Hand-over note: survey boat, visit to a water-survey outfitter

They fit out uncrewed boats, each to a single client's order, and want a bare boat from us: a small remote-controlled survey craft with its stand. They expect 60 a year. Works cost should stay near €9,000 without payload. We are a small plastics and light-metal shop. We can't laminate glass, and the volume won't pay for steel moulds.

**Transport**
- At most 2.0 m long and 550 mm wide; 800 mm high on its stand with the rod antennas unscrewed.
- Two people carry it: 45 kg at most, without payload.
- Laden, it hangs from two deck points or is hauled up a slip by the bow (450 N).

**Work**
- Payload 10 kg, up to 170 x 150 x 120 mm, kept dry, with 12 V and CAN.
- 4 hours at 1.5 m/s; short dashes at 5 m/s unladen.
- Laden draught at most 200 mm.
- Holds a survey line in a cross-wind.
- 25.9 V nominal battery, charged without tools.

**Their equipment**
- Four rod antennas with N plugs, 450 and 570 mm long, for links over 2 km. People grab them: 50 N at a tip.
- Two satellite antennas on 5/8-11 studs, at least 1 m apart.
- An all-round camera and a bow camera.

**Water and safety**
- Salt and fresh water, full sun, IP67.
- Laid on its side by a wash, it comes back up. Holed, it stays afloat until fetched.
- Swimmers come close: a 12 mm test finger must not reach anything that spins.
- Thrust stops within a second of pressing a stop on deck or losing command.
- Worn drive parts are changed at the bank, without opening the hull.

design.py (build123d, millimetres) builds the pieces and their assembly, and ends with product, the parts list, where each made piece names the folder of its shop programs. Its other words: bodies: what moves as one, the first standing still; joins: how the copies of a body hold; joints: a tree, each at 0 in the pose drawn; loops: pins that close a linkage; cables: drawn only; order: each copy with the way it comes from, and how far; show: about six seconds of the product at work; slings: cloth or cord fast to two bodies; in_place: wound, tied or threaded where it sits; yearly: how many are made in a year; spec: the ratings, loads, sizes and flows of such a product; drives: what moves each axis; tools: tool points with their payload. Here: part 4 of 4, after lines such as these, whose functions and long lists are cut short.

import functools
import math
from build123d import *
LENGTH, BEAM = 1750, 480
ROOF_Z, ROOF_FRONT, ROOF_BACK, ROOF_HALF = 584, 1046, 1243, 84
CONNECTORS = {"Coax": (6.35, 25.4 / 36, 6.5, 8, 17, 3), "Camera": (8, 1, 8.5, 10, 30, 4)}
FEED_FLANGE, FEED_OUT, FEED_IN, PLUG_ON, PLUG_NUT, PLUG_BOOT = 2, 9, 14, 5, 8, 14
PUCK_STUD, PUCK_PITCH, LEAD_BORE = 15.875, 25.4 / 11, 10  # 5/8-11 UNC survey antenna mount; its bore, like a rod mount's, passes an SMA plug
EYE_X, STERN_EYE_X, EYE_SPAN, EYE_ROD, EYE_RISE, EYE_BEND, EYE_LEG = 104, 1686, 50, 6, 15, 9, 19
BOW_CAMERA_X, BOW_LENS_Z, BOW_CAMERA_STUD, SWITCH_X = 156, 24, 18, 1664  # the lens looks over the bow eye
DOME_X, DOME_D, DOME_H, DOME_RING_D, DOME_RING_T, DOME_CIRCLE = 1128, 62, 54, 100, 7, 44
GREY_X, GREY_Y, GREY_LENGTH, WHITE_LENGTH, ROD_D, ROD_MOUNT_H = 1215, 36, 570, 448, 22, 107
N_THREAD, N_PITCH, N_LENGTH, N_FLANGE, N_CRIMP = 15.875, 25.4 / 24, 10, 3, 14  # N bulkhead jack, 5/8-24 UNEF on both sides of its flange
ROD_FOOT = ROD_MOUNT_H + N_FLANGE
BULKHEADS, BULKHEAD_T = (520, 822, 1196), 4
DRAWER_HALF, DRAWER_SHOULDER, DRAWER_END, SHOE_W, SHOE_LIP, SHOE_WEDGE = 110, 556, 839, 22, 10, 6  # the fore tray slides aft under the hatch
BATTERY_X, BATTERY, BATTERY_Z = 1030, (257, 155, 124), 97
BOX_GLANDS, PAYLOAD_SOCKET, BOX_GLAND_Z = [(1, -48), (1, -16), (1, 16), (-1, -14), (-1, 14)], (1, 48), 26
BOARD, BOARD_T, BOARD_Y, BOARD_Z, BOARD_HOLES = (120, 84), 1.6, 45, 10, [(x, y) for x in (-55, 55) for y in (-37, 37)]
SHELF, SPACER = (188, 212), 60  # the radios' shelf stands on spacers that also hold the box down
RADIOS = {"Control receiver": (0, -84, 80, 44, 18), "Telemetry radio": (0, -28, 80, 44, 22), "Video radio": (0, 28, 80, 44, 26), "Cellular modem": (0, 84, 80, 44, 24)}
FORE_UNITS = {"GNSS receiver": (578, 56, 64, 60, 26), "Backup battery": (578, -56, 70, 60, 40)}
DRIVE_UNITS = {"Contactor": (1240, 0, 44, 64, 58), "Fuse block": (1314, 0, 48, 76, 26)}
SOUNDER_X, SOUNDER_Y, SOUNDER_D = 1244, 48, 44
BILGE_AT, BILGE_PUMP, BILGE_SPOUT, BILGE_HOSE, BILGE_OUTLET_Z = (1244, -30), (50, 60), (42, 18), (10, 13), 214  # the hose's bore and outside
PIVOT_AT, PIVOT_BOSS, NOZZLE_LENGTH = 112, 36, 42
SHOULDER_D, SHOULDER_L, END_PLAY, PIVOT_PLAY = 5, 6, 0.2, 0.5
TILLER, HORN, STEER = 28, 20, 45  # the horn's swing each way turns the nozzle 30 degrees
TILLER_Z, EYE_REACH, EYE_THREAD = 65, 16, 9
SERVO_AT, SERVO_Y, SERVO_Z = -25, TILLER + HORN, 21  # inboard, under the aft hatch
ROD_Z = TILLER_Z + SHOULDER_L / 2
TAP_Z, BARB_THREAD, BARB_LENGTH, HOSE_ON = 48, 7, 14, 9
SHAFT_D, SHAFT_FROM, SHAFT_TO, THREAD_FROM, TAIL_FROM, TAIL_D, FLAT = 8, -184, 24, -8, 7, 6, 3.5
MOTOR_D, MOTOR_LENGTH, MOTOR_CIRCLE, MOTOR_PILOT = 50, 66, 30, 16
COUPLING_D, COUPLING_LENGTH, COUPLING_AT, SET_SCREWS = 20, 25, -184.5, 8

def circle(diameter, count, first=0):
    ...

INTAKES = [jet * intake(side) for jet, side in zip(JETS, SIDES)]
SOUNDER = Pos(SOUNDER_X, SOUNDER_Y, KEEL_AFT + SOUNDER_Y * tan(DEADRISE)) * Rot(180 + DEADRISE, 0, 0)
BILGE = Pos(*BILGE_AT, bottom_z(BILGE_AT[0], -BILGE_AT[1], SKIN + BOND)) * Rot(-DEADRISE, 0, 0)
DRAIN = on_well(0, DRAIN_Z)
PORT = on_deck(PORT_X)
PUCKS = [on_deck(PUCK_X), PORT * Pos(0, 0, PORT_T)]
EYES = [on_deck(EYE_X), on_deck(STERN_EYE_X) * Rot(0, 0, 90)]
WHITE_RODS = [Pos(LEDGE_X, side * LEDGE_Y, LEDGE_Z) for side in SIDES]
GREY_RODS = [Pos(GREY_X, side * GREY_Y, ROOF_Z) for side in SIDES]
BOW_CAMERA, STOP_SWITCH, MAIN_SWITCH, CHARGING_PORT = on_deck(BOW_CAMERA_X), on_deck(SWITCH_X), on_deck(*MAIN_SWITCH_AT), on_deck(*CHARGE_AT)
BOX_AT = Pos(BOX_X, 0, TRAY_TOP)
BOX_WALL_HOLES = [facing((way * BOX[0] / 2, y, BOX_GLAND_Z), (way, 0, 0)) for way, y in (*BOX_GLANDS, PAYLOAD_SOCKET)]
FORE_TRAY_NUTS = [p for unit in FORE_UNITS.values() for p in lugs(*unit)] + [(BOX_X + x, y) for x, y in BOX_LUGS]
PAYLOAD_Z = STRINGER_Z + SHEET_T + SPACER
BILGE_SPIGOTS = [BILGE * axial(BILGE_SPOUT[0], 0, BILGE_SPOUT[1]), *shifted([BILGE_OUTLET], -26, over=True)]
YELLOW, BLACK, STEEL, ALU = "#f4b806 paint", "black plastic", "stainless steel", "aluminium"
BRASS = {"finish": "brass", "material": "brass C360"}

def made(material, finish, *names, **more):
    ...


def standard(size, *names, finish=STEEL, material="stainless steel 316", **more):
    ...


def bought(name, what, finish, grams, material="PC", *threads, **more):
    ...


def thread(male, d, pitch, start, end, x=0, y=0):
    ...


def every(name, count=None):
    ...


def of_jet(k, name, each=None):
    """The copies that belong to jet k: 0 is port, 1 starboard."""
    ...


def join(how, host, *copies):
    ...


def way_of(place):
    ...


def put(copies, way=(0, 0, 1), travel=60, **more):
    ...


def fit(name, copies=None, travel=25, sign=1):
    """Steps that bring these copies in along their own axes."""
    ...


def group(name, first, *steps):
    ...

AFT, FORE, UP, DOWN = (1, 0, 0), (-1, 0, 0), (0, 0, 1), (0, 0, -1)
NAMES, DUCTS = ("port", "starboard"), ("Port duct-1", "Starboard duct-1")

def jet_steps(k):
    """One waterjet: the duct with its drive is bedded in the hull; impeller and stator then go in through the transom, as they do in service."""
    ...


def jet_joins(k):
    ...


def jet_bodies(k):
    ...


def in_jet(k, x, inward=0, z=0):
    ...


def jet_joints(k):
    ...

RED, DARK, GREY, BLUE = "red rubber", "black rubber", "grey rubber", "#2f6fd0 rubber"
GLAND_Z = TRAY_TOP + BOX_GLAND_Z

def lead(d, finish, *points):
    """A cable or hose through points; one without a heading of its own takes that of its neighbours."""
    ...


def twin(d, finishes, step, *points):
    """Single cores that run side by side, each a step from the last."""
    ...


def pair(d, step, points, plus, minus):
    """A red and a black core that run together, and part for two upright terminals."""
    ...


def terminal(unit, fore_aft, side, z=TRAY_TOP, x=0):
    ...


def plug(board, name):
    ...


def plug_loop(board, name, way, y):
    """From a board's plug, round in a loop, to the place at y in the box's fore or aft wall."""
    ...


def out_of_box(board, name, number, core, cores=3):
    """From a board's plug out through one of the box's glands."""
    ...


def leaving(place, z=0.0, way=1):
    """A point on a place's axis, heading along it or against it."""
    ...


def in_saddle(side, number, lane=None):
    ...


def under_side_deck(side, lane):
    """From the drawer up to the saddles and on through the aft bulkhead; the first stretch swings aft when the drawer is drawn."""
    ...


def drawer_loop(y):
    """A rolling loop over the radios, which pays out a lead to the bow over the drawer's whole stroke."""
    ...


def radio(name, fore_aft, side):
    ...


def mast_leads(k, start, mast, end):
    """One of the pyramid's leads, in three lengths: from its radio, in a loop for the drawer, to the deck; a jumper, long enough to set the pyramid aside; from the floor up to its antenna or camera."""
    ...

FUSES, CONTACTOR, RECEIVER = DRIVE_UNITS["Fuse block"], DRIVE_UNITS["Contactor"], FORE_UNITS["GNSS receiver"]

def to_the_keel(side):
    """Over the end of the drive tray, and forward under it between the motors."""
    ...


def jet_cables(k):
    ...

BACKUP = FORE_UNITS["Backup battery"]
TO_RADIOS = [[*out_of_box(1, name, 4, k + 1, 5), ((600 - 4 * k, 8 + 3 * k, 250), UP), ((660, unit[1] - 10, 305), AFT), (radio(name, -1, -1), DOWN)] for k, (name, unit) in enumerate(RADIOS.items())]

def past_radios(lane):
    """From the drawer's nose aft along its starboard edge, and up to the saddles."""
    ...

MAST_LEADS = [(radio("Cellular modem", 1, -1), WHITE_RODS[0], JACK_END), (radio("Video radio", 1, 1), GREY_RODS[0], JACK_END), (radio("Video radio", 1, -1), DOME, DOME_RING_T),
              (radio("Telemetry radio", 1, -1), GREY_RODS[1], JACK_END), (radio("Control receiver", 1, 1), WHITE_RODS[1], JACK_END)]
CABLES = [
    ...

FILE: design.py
    lead(2, DARK, *out_of_box(0, "backup", 3, 3, 4), ((604, -12, 225), UP), (602, -30, 250), (terminal(BACKUP, 1, 1), DOWN)),
    *pair(1.6, (1, 1, 1), [*out_of_box(0, "coil", 0, 2, 5), *under_side_deck(-1, 1), (1226, -70, 290)], terminal(CONTACTOR, -1, 1), terminal(CONTACTOR, -1, -1)),
    *twin(1.6, (RED, "yellow rubber"), (1, 1, 1), *out_of_box(0, "stop", 0, 3, 5), *under_side_deck(-1, 2), in_saddle(-1, 2), (1625, -50, 290), leaving(STOP_SWITCH, -32)),
    lead(1.6, RED, *out_of_box(0, "precharge", 0, 4, 5), *under_side_deck(-1, 4), (1305, -50, 325), (terminal(FUSES, -1, -1.5), DOWN)),
    lead(5, GREY, (plug(0, "link"), UP), ((plug(0, "link")[0] - 16, -BOARD_Y / 2, GLAND_Z + 10), FORE), ((plug(0, "link")[0] - 36, 0, GLAND_Z + 10), (0, 1, 0)),
         ((plug(1, "link")[0] - 16, BOARD_Y / 2, GLAND_Z + 10), AFT), (plug(1, "link"), DOWN)),
    lead(3, GREY, *plug_loop(1, "payload", *PAYLOAD_SOCKET), leaving(BOX_AT * BOX_WALL_HOLES[-1], -8)),
    lead(3, GREY, *out_of_box(1, "sounder", 2, 2), *under_side_deck(1, 2), *to_the_keel(1), leaving(SOUNDER, -45)),
    *twin(1.6, (DARK, RED, "yellow rubber"), (0.9, 0.9, 0.9), *out_of_box(0, "pump", 1, 2), *under_side_deck(-1, None), *to_the_keel(-1), leaving(BILGE, BILGE_PUMP[1], -1)),
    lead(BILGE_HOSE[1], BLUE, leaving(BILGE_SPIGOTS[0], -13), ((1400, 0, 88), AFT), ((1538, 0, 88), AFT), ((1580, 0, 130), UP), ((1580, 0, 172), UP), leaving(BILGE_SPIGOTS[1], 2, -1), leaving(BILGE_SPIGOTS[1], -13, -1)),
    lead(3, GREY, *out_of_box(1, "GNSS receiver", 4, 0, 5), ((608, 16, 222), UP), (604, 32, 236), (terminal(RECEIVER, 1, -1), DOWN)),
    *twin(1.2, (DARK, RED, "yellow rubber"), (0.7, 0.7, 0.7), *TO_RADIOS[0]), *(lead(3, GREY, *points) for points in TO_RADIOS[1:]),
    *jet_cables(0), *jet_cables(1),
    *(length for k, ends in enumerate(MAST_LEADS) for length in mast_leads(k, *ends)),
    lead(3, GREY, (radio("Video radio", -1, 1), UP), ((720, 48, 292), AFT), *drawer_loop(48)[1:], ((BULKHEADS[0], 12, 328), FORE), ((330, -14, 322), FORE), ((185, -4, 300), FORE), leaving(BOW_CAMERA, -BOW_CAMERA_STUD)),
    lead(3, DARK, (terminal(RECEIVER, -1, -1), UP), *drawer_loop(58), ((BULKHEADS[0], 18, 328), FORE), ((320, 4, 316), FORE), leaving(PUCKS[0], -6), leaving(PUCKS[0], 26)),
    # with a loop, so that the aft lid can be set aside
    lead(3, DARK, (terminal(RECEIVER, 1, 1), UP), *past_radios(5), (1300, 128, 335), (1400, 140, 335), in_saddle(1, 2), ((1610, 100, 305), (0, -1, -0.3)), ((1600, -40, 285), (-0.5, -1, 0)), ((1555, -45, 285), (-1, 1, 0)),
         leaving(PUCKS[1], -30), leaving(PUCKS[1], 26)),
]
FORE_UNIT_SCREWS, DRIVE_UNIT_SCREWS = every("Unit screw")[:2 * len(FORE_UNITS)], every("Unit screw")[2 * len(FORE_UNITS):]
FORE_NUTS, DRIVE_NUTS = every("Tray nut")[:len(FORE_TRAY_NUTS)], every("Tray nut")[len(FORE_TRAY_NUTS):]
DECK_UP, PORT_UP = way_of(PUCKS[0]), way_of(PORT)
INWALES = [f"{side} {stretch} inwale" for side in ("Port", "Starboard") for stretch in ("fore", "mid", "aft")]


def feed_steps(wall, *pieces):
    """Brings in these pieces of the adapters in the deck (0) or in the pyramid's floor (1)."""
    names = [f"{kind} {piece}" for piece in pieces for kind in CONNECTORS]
    return [step for name in names for step in fit(name, of_jet(wall, name), 16)]


def feed_pieces(kind, what):
    d, pitch, *_ = CONNECTORS[kind]
    weight = 1 + (kind == "Camera")
    return {**bought(f"{kind} adapter", f"{what} bulkhead adapter IP68, with O-ring", STEEL, 5 * weight, "stainless steel 316", thread(True, d, pitch, 0, -FEED_IN), thread(True, d, pitch, FEED_FLANGE, FEED_OUT)),
            **bought(f"{kind} adapter nut", f"{what} panel nut", STEEL, 0.4 * weight, "stainless steel 316", thread(False, d, pitch, 0, 2.5)),
            **bought(f"{kind} plug", f"{what} plug, straight", STEEL, 3 * weight, "stainless steel 316", thread(False, d, pitch, 0, PLUG_ON)),
            **bought(f"{kind} jumper plug", f"{what} plug IP68, angled", STEEL, 4 * weight, "stainless steel 316", thread(False, d, pitch, 0, PLUG_ON))}


product = {
    "name": "JT-16 uncrewed surface vessel",
    "yearly": 60,
    "pieces": {
        **made("ASA", YELLOW, "Hull", "Deck", "Pyramid"),
        **made("ASA", "light grey plastic", "Fore bulkhead", "Mid bulkhead", "Mid floor", "Aft bulkhead", "Stringer", "Hatch frame", "Hatch cover", "Pyramid floor", "Hand hole lid"),
        **made("ASA", BLACK, "Aft hatch lid"),
        **made("ASA", "white plastic", "Dome ring"),
        **made("foam", "white foam", "Bow float", "Mid float", "Aft float"),  # rigid closed-cell PVC foam
        **made("foam", "black foam", "Hatch gasket", "Box gasket", "Battery pad", "Chock pad"),  # closed-cell EPDM sponge
        **made("PA12", "black paint", "Port duct", "Starboard duct", "Aft hatch ring"), **made("PA12", "grey paint", "Control box", "Deck pad", "Hand hole ring"),  # prints that keep water out are sealed
        **made("PA12", BLACK, "Stator", "Steering nozzle", "Tail lug"), **made("PA12", "grey plastic", "Mast frame", "Tray shoe", *INWALES),
        **made("PA12", YELLOW, "Nose lug"),
        **made("PC", "clear", "Box lid"),
        **made("aluminium 5052-H32", ALU, "Fore tray", "Drive tray", "Battery cradle", "Battery strap", "Radio shelf", "Payload plate", "Bow backing", "Stern backing"),
        **made("aluminium 6061-T6", ALU, "Impeller", "Wear ring", "Bearing housing", "Motor mount", "Deck boss", "Rod mount"),
        **made("aluminium 6061-T6", "white paint", "Puck base"),
        **made("stainless steel 316", STEEL, "Impeller shaft", "Pushrod", "Grate", "Quarter plate"),
        **made("stainless steel 316", "black paint", "Deck eye"),
        **made("phosphor bronze", "bronze", "Tail bush"),
        **made("plywood", "black paint", "Fore chock", "Aft chock", "Stand side"),
        # Screws and plain nuts are set with thread lock, barbs and waterway plugs with thread sealant; the impeller nut is only nipped, to 1.5 N m.
        **standard("ISO4762 M3x8", "Board screw"), **standard("ISO4762 M3x10", "Servo screw"), **standard("ISO4762 M3x12", "Box lid screw"),
        **standard("ISO4762 M4x8", "Shelf screw", "Radio screw"), **standard("ISO4762 M4x10", "Tray screw", "Unit screw"), **standard("ISO4762 M5x8", "Strap screw"), **standard("ISO4762 M5x10", "Payload screw"),
        **standard("CLINCH M4", "Tray nut", "Shelf nut"), **standard("CLINCH M5", "Cradle nut", "Payload nut"),
        **standard("ISO4762 M4x16", "Hatch screw", "Shoe screw"), **standard("ISO4762 M4x20", "Motor screw", "Transom screw", "Dome screw"), **standard("ISO4762 M4x55", "Mount screw"),
        **standard("ISO7380 M3x8", "Lug screw"), **standard("ISO7380 M4x12", "Hand hole screw"), **standard("ISO7380 M4x14", "Grate screw", "Fore puck screw"), **standard("ISO7380 M4x20", "Aft puck screw"), **standard("ISO7380 M6x25", "Nose screw"),
        **standard("ISO7380 M4x14", "Light screw", finish="blackened steel"),
        **standard("ISO7380 M4x16", "Lid screw", "Quarter screw", finish="blackened steel"), **standard("ISO7380 M4x20", "Ring screw", finish="blackened steel"),
        **standard("ISO4026 M4x6", "Set screw"), **standard("ISO2338 3x16", "Drive pin"),
        **standard("ISO7089 M3", "Lug washer", "Box lid washer"), **standard("ISO7089 M4", "Hatch washer", "Transom washer", "Drawer washer", "Deck washer", "Dome washer"),
        **standard("ISO10511 M4", "Deck nut", "Lid nut"), **standard("ISO7040 M6", "Eye lock nut"), **standard("ISO7040 M8", "Impeller nut"),
        **standard("ISO4035 M6", "Eye nut", finish="blackened steel"), **standard("ISO4035 M4", "Rod lock nut"), **standard("ISO4035 M8", "Outlet nut"), **standard("ISO4035 M12x1.5", "Drain nut", "Bow camera nut"), **standard("ISO4035 M16x1", "Rod nut"),
        **standard("INSERT M3x6", "Servo insert", "Box insert", "Lug insert", **BRASS), **standard("INSERT M4x6", "Nozzle insert", **BRASS),
        **standard("INSERT M4x8", "Stringer insert", "Grate insert", "Mount insert", "Transom insert", "Lid insert", "Hatch insert", "Hand hole insert", **BRASS),
        **standard("INSERT M6x8", "Tap insert", **BRASS), **standard("INSERT M6x12", "Pad insert", **BRASS),
        **standard("BEARING 608", "Bearing outer ring", "Bearing inner ring", material="stainless steel 420"),
        **standard("ORING 66x3", "Stator O-ring", finish="black rubber", material="rubber NBR"), **standard("ORING 24x2.5", "Housing O-ring", finish="black rubber", material="rubber NBR"),
        **standard("ORING 149x3", "Lid O-ring", finish="black rubber", material="rubber EPDM"),
        # Each gland has a sealing washer, for which its thread leaves 2 mm, and an insert with a hole for each lead, drawn as one bore
        **standard("GLAND M16", "Box gland", finish=BLACK, material="PA6"),
        **bought("Eye washer", "large washer ISO 7093 M6", STEEL, 3, "stainless steel 316"), **bought("Nose washer", "large washer ISO 7093 M6", STEEL, 3, "stainless steel 316"),
        **bought("Rod washer", "small washer ISO 7092 M16", STEEL, 8, "stainless steel 316"),
        **bought("Shaft clip", "circlip DIN 471 8 x 0.8", STEEL, 0.2, "stainless spring steel 301", flexible=True),
        **bought("Shelf spacer", "hexagon spacer M4 x 60, male and female", ALU, 7, "aluminium 6061-T6", thread(True, 4, 0.7, 0, -8), thread(False, 4, 0.7, SPACER, SPACER - 10)),
        **bought("Payload post", "hexagon spacer M5 x 60, male and female", STEEL, 24, "stainless steel 316", thread(True, 5, 0.8, 0, -8), thread(False, 5, 0.8, SPACER, SPACER - 10)),
        **bought("Payload strap", "webbing strap 25 x 800 with cam buckle", "black fabric", 45, "fabric"),
        **bought("Drawer screw", "knurled thumb screw DIN 464 M4 x 12", STEEL, 9, "stainless steel 316", thread(True, 4, 0.7, 0, -12)),
        **bought("Hose clip", "spring hose clip for 6 mm hose", STEEL, 0.5, "stainless spring steel 301"),
        **bought("Bilge hose clip", "spring hose clip for 13 mm hose", STEEL, 2, "stainless spring steel 301"),
        **bought("Cable saddle", "bond-on cable saddle with tie", "white plastic", 1, "PA6"),
        **bought("Window plug", "blanking plug for a 20 mm hole", "black rubber", 2, "rubber EPDM"),
        **bought("Vent nut", "gland lock nut M12 x 1.5", "brass", 3, "brass C360", thread(False, 12, 1.5, 0, 3)),
        **bought("Box gland nut", "thin gland lock nut M16 x 1.5", "brass", 5, "brass C360", thread(False, 16, 1.5, 0, 3)),
        **bought("Charging port nut", "gland lock nut M16 x 1.5", BLACK, 2, "PA6", thread(False, 16, 1.5, 0, 5)),
        **bought("Bilge outlet nut", "gland lock nut M16 x 1.5", BLACK, 2, "PA6", thread(False, 16, 1.5, 0, 5)),
        **bought("Switch nut", "panel nut M19 x 1", STEEL, 4, "stainless steel 316", thread(False, 19, 1, 0, 3)),
        **bought("Sounder nut", "hull nut M44 x 2", BLACK, 12, "PA6", thread(False, SOUNDER_D, 2, 0, 9)),
        **bought("Bearing circlip", "circlip DIN 472 22 x 1", STEEL, 1, "stainless spring steel 301", flexible=True),
        **bought("Lip seal", "shaft seal 8 x 16 x 7, stainless spring", "black rubber", 2, "rubber NBR"),
        **bought("Pivot screw", "shoulder screw 5 x 6 M4", STEEL, 3, "stainless steel 316", thread(True, 4, 0.7, -SHOULDER_L, -SHOULDER_L - 6)),
        **bought("Link screw", "shoulder screw 5 x 6 M4", STEEL, 3, "stainless steel 316", thread(True, 4, 0.7, -SHOULDER_L, -SHOULDER_L - 6)),
        **bought("Rod eye", "rod end 5 mm M4", BLACK, 1, "PA6-GF30", {"male": False, "d": 4, "pitch": 0.7, "from": [EYE_REACH, 0, 0], "to": [EYE_REACH - EYE_THREAD - 1.5, 0, 0]}),
        **bought("Rod boot", "pushrod bellows for a 4 mm rod and 30 mm of stroke, with clamp ring", "black rubber", 2, "rubber EPDM"),
        **bought("Hose barb", "hose barb M6 for 4 mm hose", "white plastic", 1, "acetal (POM)", thread(True, 6, 1, 0, -BARB_THREAD)),
        **bought("Waterway plug", "screw plug M6 x 6 with a sealing collar, hexagon socket", "white plastic", 0.3, "acetal (POM)", thread(True, 6, 1, 0, -6)),
        **bought("Anode", "zinc washer anode 24 x 8.4 x 3", "zinc", 8, "zinc"),  # it bears on the impeller's bare hub, and is changed each season
        **bought("Coupling", "flexible jaw coupling 20 x 25, bores 8 and 8, 3 N m", ALU, 17, "aluminium 6061-T6",
                 *({"male": False, "d": 4, "pitch": 0.7, "from": [0, COUPLING_D / 2, way * SET_SCREWS], "to": [0, SHAFT_D / 2, way * SET_SCREWS]} for way in (-1, 1))),
        **bought("Cooling outlet", "through-hull water outlet M8 for 4 mm hose, with O-ring", STEEL, 6, "stainless steel 316", thread(True, 8, 1.25, 0, -9)),
        **bought("Bilge outlet", "through-hull outlet M16 for 10 mm hose, with O-ring", BLACK, 7, "acetal (POM)", thread(True, 16, 1.5, 0, -12)),
        **bought("Bilge pump", "bilge pump 12 V 18 W 15 l/min, with level sensor, alarm output and non-return valve", "white plastic", 170, "ABS"),
        **bought("Drain plug", "drain socket M12 with screw plug and O-ring", BLACK, 4, "PA6", thread(True, 12, 1.5, 0, -12)),
        **bought("Membrane vent", "membrane vent M12 IP68 with O-ring", BLACK, 3, "PA6", thread(True, 12, 1.5, 0, -10)),
        **bought("Hand knob", "star knob 28 M6 x 25", BLACK, 13, "PA6-GF30", thread(True, 6, 1, 0, -25)),
        **bought("Motor stator", "brushless outrunner motor 5065, 380 rpm/V, 26 V 900 W", "#c8641e paint", 270, "aluminium 6061-T6", *(thread(False, 4, 0.7, 0, -10, x, y) for x, y in circle(MOTOR_CIRCLE, 4, 45))),
        **bought("Motor rotor", "brushless outrunner motor 5065, 380 rpm/V, 26 V 900 W", "black paint", 190, "stainless steel 420"),
        **bought("Servo case", "waterproof metal-geared servo 6 V 3 N m, with aluminium horn", BLACK, 58),
        **bought("Servo horn", "waterproof metal-geared servo 6 V 3 N m, with aluminium horn", "red paint", 8, "aluminium 6061-T6", thread(False, 4, 0.7, TILLER_Z - SERVO_Z, TILLER_Z - SERVO_Z - 6, 0, HORN)),
        **bought("Battery", "lithium-ion battery pack 7S 25.9 V 35 Ah 175 A, with protection board, thermistor, fused charging socket and two handles", "#1f4f9e plastic", 7000),
        **bought("Backup battery", "lithium-ion battery pack 5S 18 V 3.5 Ah 10 A, with protection board, thermistor and fused charging socket", "#1f4f9e plastic", 310),
        **bought("Speed controller", "water-cooled sensorless speed controller 34 V 80 A, reversing, with governor and current limit", "#3a3f46 paint", 190, "aluminium 6061-T6"),
        **bought("Contactor", "sealed DC contactor 48 V 200 A, normally open, 12 V coil", BLACK, 330, "PBT-GF30 V0"),
        **bought("Fuse block", "fuse block 58 V with 175 A, two 80 A, 10 A and 2 A fuses and minus bar", "red plastic", 190, "PBT-GF30 V0"),
        **bought("GNSS receiver", "two-antenna GNSS heading receiver 5 V 2 W", ALU, 150, "aluminium 6061-T6"),
        **bought("Control receiver", "hand-control receiver 2.4 GHz 5 V 1 W", BLACK, 60),
        **bought("Telemetry radio", "telemetry radio 900 MHz 12 V 4 W", ALU, 110, "aluminium 6061-T6"),
        **bought("Video radio", "video radio 1.4 GHz 12 V 8 W, two camera ports", ALU, 140, "aluminium 6061-T6"),
        **bought("Cellular modem", "cellular modem LTE 12 V 3 W", "dark grey paint", 120, "aluminium 6061-T6"),
        **bought("Echo sounder", "through-hull echo sounder 200 kHz 12 V 1 W, element tilted 20 degrees", BLACK, 180, "PBT-GF30", thread(True, SOUNDER_D, 2, 0, -45)),
        **bought("GNSS antenna", "GNSS antenna, 5/8-11 mount with O-ring, lead through the mount with SMA plug", "white plastic", 120, "ASA", thread(False, PUCK_STUD, PUCK_PITCH, 0, 14)),
        **bought("Antenna jack", "N bulkhead jack, front mount, with O-ring and a lead for an SMA plug", STEEL, 32, "brass C360", thread(True, N_THREAD, N_PITCH, 0, -N_LENGTH), thread(True, N_THREAD, N_PITCH, N_FLANGE, N_FLANGE + N_LENGTH)),
        **feed_pieces("Coax", "SMA"), **feed_pieces("Camera", "M8 four-pole"),
        **bought("White rod antenna", "glass-fibre rod antenna 450 mm, N plug with O-ring", "white paint", 150, "PBT-GF30", thread(False, N_THREAD, N_PITCH, 0, N_LENGTH)),
        **bought("Grey rod antenna", "glass-fibre rod antenna 570 mm, N plug with O-ring", "#77787f paint", 190, "PBT-GF30", thread(False, N_THREAD, N_PITCH, 0, N_LENGTH)),
        **bought("Dome camera", "dome camera IP67 12 V 3 W, with base gasket", "#1c1a1e plastic", 170, "PC", *(thread(False, 4, 0.7, 0, 11, x, y) for x, y in circle(DOME_CIRCLE, 3))),
        **bought("Bow camera", "bow camera IP68 12 V 1 W, with O-ring", BLACK, 35, "PC", thread(True, 12, 1.5, 0, -BOW_CAMERA_STUD)),
        **bought("Side light", "LED side light IP67 12 V 1 W, with base gasket", BLACK, 30),
        **bought("Stop switch", "latching stop switch 19 mm IP67 24 V 3 A, with O-ring", BLACK, 25, "PA6", thread(True, 19, 1, 0, -14)),
        **bought("Main switch", "latching two-pole switch 19 mm IP67 36 V 10 A, with O-ring", BLACK, 25, "PA6", thread(True, 19, 1, 0, -14)),
        **bought("Charging port", "four-pole charging socket M16 30 V 10 A, with O-ring and screw cap", BLACK, 20, "PA6", thread(True, 16, 1.5, 0, -14)),
        **bought("Payload socket", "four-pole socket M16 for 12 V and CAN, with O-ring and screw cap", BLACK, 15, "PA6", thread(True, 16, 1.5, 0, -8)),
        **made("FR4", "green", "Power board", "Control board"),
    },
    "bodies": {"hull": ["Hull-1"], **jet_bodies(0), **jet_bodies(1)},
    # Between ASA pieces, and on the primed inwales and backings, "glue" is methacrylate paste; under ducts and fittings it is polyurethane sealant, which also seals their screws
    "joins": [
        *join("glue", "Hull-1", "Fore bulkhead-1", "Mid bulkhead-1", "Mid floor-1", "Aft bulkhead-1", *(f"{name}-1" for name in INWALES), "Echo sounder-1", "Drain plug-1", "Bilge pump-1"),
        *join("glue", "Deck-1", "Hull-1", *(f"{name}-1" for name in INWALES), "Fore bulkhead-1", "Mid bulkhead-1", "Aft bulkhead-1", "Bow backing-1", "Stern backing-1"),
        *join("glue", "Deck-1", "Hatch frame-1", *every("Deck boss"), *every("Deck pad"), *every("Cable saddle")),
        *join("glue", "Deck-1", "Aft hatch ring-1", "Puck base-1"), *join("glue", "Aft hatch lid-1", "Puck base-2"), *join("glue", "Hatch cover-1", "Hatch gasket-1"),
        *join("glue", "Bow backing-1", "Bow camera nut-1", *every("Eye washer")[:2]), *join("glue", "Stern backing-1", *every("Eye washer")[2:]),
        # the stringers' feet are bedded on the hull in paste, which isn't drawn
        *join("glue", "Fore bulkhead-1", *every("Stringer", 2), "Bow float-1"),
        *join("glue", "Mid bulkhead-1", *every("Stringer", 2), *every("Mid float", 2)), *join("glue", "Mid floor-1", *every("Stringer", 2)),
        *join("glue", "Aft bulkhead-1", *every("Stringer", 2), *every("Aft float", 2)),
        *join("glue", "Pyramid floor-1", "Hand hole ring-1"), *join("press", "Hand hole ring-1", *every("Hand hole insert")),
        *join("glue", "Pyramid-1", "Pyramid floor-1", "Mast frame-1", "Dome ring-1", *every("Rod mount", 4), *every("Nose lug", 2), *every("Tail lug", 2)),
        *(pair for k, lug in enumerate(every("Nose lug", 2) + every("Tail lug", 2)) for pair in join("press", lug, *every("Lug insert")[2 * k:2 * k + 2])),
        *([held, pad, "press"] for held, pad in zip(every("Pad insert"), every("Deck pad"))),
        *join("glue", "Battery strap-1", "Battery pad-1"), *join("press", "Battery cradle-1", *every("Cradle nut")), *join("glue", "Control box-1", "Box gasket-1"),
        *join("press", "Fore tray-1", *FORE_NUTS), *join("press", "Drive tray-1", *DRIVE_NUTS), *join("press", "Radio shelf-1", *every("Shelf nut")),
        *join("press", "Payload plate-1", *every("Payload nut")), *join("tie", "Payload plate-1", *every("Payload strap", 2)),
        *join("press", "Stringer-1", *every("Stringer insert")[::2]), *join("press", "Stringer-2", *every("Stringer insert")[1::2]),
        *join("press", "Control box-1", *every("Box insert")), *join("press", "Hatch frame-1", *every("Hatch insert")), *join("press", "Aft hatch ring-1", *every("Lid insert")),
        *jet_joins(0), *jet_joins(1),
        *join("glue", "Fore chock-1", *every("Stand side", 2), "Chock pad-1", "Chock pad-2"), *join("glue", "Aft chock-1", *every("Stand side", 2), "Chock pad-3", "Chock pad-4"),
        *(["Hull-1", pad, "rests"] for pad in every("Chock pad", 4)),
    ],
    "joints": [*jet_joints(0), *jet_joints(1)],
    "loops": [{"between": [f"{name} rod", f"{name} nozzle"], "at": in_jet(k, PIVOT_AT, TILLER, ROD_Z), "axis": UP} for k, name in enumerate(NAMES)],
    "slings": [[f"Rod boot-{k + 1}", "hull", f"{name} rod"] for k, name in enumerate(NAMES)],
    "drives": [drive for k, name in enumerate(NAMES) for drive in (
        {"joint": f"{name} impeller", "by": [f"Motor stator-{k + 1}", f"Motor rotor-{k + 1}"], "rated": 1.1, "peak": 2, "speed": 48000, "brake": False},
        {"joint": f"{name} steering", "by": [f"Servo case-{k + 1}", f"Servo horn-{k + 1}"], "rated": 1.5, "peak": 3, "speed": 300, "brake": False})],
    "tools": [{"on": "Payload plate-1", "at": [BATTERY_X, 0, PAYLOAD_Z + 45], "payload_kg": 10}],
    "cables": CABLES,
    "order": [
        group("boat", "Hull-1",
              put(every("Stringer", 2), UP, 300), *fit("Stringer insert"), put("Fore bulkhead-1", UP, 320), put(["Mid bulkhead-1", "Mid floor-1"], UP, 320), put("Aft bulkhead-1", UP, 320),
              put("Bow float-1", UP, 260), put(every("Mid float", 2), UP, 260), put(every("Aft float", 2), UP, 260),
              *(put(f"{name}-1", UP, 60) for name in INWALES), put("Quarter plate-1", (0, 1, 0), 20), put("Quarter plate-2", (0, -1, 0), 20), *fit("Quarter screw", every("Quarter screw")[:4]),
              put("Drain plug-1", way_of(DRAIN), 20), *fit("Drain nut"),
              *jet_steps(0), *jet_steps(1), put("Echo sounder-1", way_of(SOUNDER), 55), *fit("Sounder nut", travel=48),
              put("Bilge pump-1", UP, 260), put("Bilge outlet-1", way_of(DRAIN), 30), *fit("Bilge outlet nut"), *fit("Bilge hose clip", travel=14),
              group("cradle", "Battery cradle-1", *fit("Cradle nut")), put("@cradle", UP, 280),
              group("drive tray", "Drive tray-1", *fit("Tray nut", DRIVE_NUTS), put([*(f"{name}-1" for name in DRIVE_UNITS), *every("Speed controller", 2)], UP, 30), *fit("Unit screw", DRIVE_UNIT_SCREWS)),
              put("@drive tray", UP, 200), *fit("Tray screw"), *fit("Hose clip", travel=12), put(every("Tray shoe", 2), UP, 200), *fit("Shoe screw"),
              group("control box", "Control box-1", *fit("Box insert"), *fit("Box gland"), put("Payload socket-1", AFT, 20), *fit("Box gland nut", travel=12), put(["Power board-1", "Control board-1"], UP, 50), *fit("Board screw"),
                    put("Box gasket-1", UP, 10), put("Box lid-1", UP, 10), *fit("Box lid washer"), *fit("Box lid screw")),
              group("radios", "Radio shelf-1", *fit("Shelf nut"), put([f"{name}-1" for name in RADIOS], UP, 30), *fit("Radio screw")),
              group("drawer", "Fore tray-1", *fit("Tray nut", FORE_NUTS), put([f"{name}-1" for name in FORE_UNITS], UP, 30), *fit("Unit screw", FORE_UNIT_SCREWS),
                    put("@control box", UP, 30), *fit("Shelf spacer"), put("@radios", UP, 30), *fit("Shelf screw")),
              {"put": ["@drawer"], "path": [[SHOE_LIP + 2, 0, 0], [0, 0, 16], [340, 0, 0], [0, 0, 200]]},
              *({"put": every(name), "path": [[0, 0, 14], [30, 0, 0], [0, 0, 200]]} for name in ("Drawer washer", "Drawer screw")),
              group("deck", "Deck-1", group("hatch frame", "Hatch frame-1", *fit("Hatch insert")), put("@hatch frame", DOWN, 80), put(["Bow backing-1", "Stern backing-1"], DOWN, 40), *fit("Deck boss", sign=-1), *fit("Cable saddle"),
                    *(step for k, pad in enumerate(every("Deck pad")) for step in (group(pad.lower(), pad, *fit("Pad insert", [f"Pad insert-{k + 1}"])), put(f"@{pad.lower()}", DOWN, 60))),
                    put("Puck base-1", DECK_UP, 20), *fit("Fore puck screw"), put("GNSS antenna-1", DECK_UP, 20), put(every("Side light", 2), DECK_UP, 20), *fit("Light screw"),
                    group("aft ring", "Aft hatch ring-1", *fit("Lid insert"), put("Lid O-ring-1", PORT_UP, 10)), put("@aft ring", PORT_UP, 25), *fit("Ring screw"), *fit("Deck washer", travel=14), *fit("Deck nut", travel=14),
                    group("bow eye", "Deck eye-1", *fit("Eye nut", every("Eye nut")[:2], 18, -1)), put("@bow eye", DECK_UP, 20),
                    group("stern eye", "Deck eye-2", *fit("Eye nut", every("Eye nut")[2:], 18, -1)), put("@stern eye", PORT_UP, 20), *fit("Eye washer", travel=14), *fit("Eye lock nut", travel=14),
                    put("Bow camera-1", DECK_UP, 20), *fit("Bow camera nut", travel=15), put(["Stop switch-1", "Main switch-1", "Charging port-1"], PORT_UP, 40), *fit("Switch nut", travel=35), *fit("Charging port nut"),
                    *fit("Membrane vent", ["Membrane vent-1"]), *fit("Vent nut", ["Vent nut-1"]), *feed_steps(0, "adapter", "adapter nut", "plug")),
              put("@deck", UP, 80), *fit("Quarter screw", every("Quarter screw")[4:]), *feed_steps(0, "jumper plug"),
              put("Battery-1", UP, 320), group("strap", "Battery strap-1", put("Battery pad-1", DOWN, 140)),
              {"put": ["@strap"], "path": [[0, 0, 150], [12, 0, 0], [0, 0, 200]]}, *fit("Strap screw", travel=320),
              *fit("Payload post"), group("payload plate", "Payload plate-1", *fit("Payload nut"), {"put": every("Payload strap", 2), "in_place": "threaded"}), put("@payload plate", UP, 180), *fit("Payload screw"),
              group("hatch cover", "Hatch cover-1", put("Hatch gasket-1", DOWN, 10)),
              put("@hatch cover", UP, 40), *fit("Hatch washer"), *fit("Hatch screw"),
              group("aft lid", "Aft hatch lid-1", put("Puck base-2", PORT_UP, 20), *fit("Aft puck screw"), *fit("Lid nut"), put("GNSS antenna-2", PORT_UP, 20)),
              put("@aft lid", PORT_UP, 25), *fit("Lid screw"),
              group("pyramid", "Pyramid-1", put("Mast frame-1", DOWN, 250), put("Dome ring-1", UP, 15), put("Dome camera-1", UP, 15), *fit("Dome washer"), *fit("Dome screw"), put(every("Rod mount", 4), UP, 110), *fit("Rod washer"), *fit("Rod nut"),
                    put(every("Antenna jack", 4), UP, 30),
                    *(step for k, lug in enumerate(every("Nose lug", 2) + every("Tail lug", 2))
                      for step in (group(lug.lower(), lug, *fit("Lug insert", every("Lug insert")[2 * k:2 * k + 2], 10)), put(f"@{lug.lower()}", (FORE, AFT)[k // 2], 20))),
                    *fit("Lug washer", travel=10), *fit("Lug screw", travel=10),
                    group("hand hole", "Hand hole ring-1", *fit("Hand hole insert"), put("Lid O-ring-2", DOWN, 10)),
                    group("floor", "Pyramid floor-1", put("@hand hole", UP, 20), *fit("Membrane vent", ["Membrane vent-2"]), *fit("Vent nut", ["Vent nut-2"]), *feed_steps(1, "adapter", "adapter nut", "plug")),
                    put("@floor", DOWN, 100), put("Hand hole lid-1", DOWN, 20), *fit("Hand hole screw"), *feed_steps(1, "jumper plug")),
              put("@pyramid", UP, 80), *fit("Nose washer"), *fit("Nose screw", travel=30), *fit("Hand knob", travel=30), put([*every("White rod antenna", 2), *every("Grey rod antenna", 2)], UP, 20)),
        {"put": ["Stand side-1"]}, put(["Fore chock-1", "Aft chock-1"], (0, 1, 0), 20), put("Stand side-2", (0, 1, 0), 20), put(every("Chock pad", 4), UP, 20),
        put("@boat", UP, 120),
    ],
    "show": [
        {"move": {"port impeller": 720, "starboard impeller": 720}, "seconds": 1, "steady": True},
        {"move": {"port impeller": 1800, "starboard impeller": 1800, "port steering": STEER, "starboard steering": STEER}, "seconds": 1.2, "steady": True},
        {"move": {"port impeller": 3240, "starboard impeller": 3240, "port steering": -STEER, "starboard steering": -STEER}, "seconds": 1.8, "steady": True},
        {"move": {"port impeller": 4320, "starboard impeller": 4320, "port steering": 0, "starboard steering": 0}, "seconds": 1, "steady": True},
        {"move": {"port impeller": 5040, "starboard impeller": 3600}, "seconds": 1, "steady": True},
    ],
    # The closed pyramid brings the boat back from 160 degrees of heel, or 150 with its payload. It is not self-righting: turned right over, it floats until it is fetched.
    "spec": {"grams": 33000, "size": [LENGTH, BEAM, ROOF_Z + ROD_FOOT + GREY_LENGTH], "volts": 25.9, "ip": 67, "run_hours": 4,
             # the laden boat hanging from its two eyes, and hauled out by the bow eye alone; a hand at the tip of a rod, nearly enough to tip the boat off its stand
             "loads": [*({"on": f"Deck eye-{k + 1}", "newtons": newtons, "way": list(UP), "at": [round(v, 1) for v in (EYES[k] * Pos(0, 0, EYE_RISE)).position]} for k, newtons in enumerate((180, 270))),
                       {"on": "Deck eye-1", "newtons": 450, "way": list(FORE), "at": [round(v, 1) for v in (EYES[0] * Pos(EYE_BEND / 2 - EYE_SPAN / 2, 0, EYE_RISE - 1)).position]},
                       *({"on": f"{name} rod antenna-1", "newtons": 50, "way": list(AFT), "at": list((place * Pos(0, 0, ROD_FOOT + length)).position)} for name, place, length in (("White", WHITE_RODS[0], WHITE_LENGTH), ("Grey", GREY_RODS[0], GREY_LENGTH)))],
             "flows": [{"of": "water", "bar": 1, "in": [round(v, 1) for v in (place * Pos(0, 0, 6)).position], "out": in_jet(k, PIVOT_AT + NOZZLE_LENGTH - 5), "bore": 8} for k, place in enumerate(INTAKES)]},
}
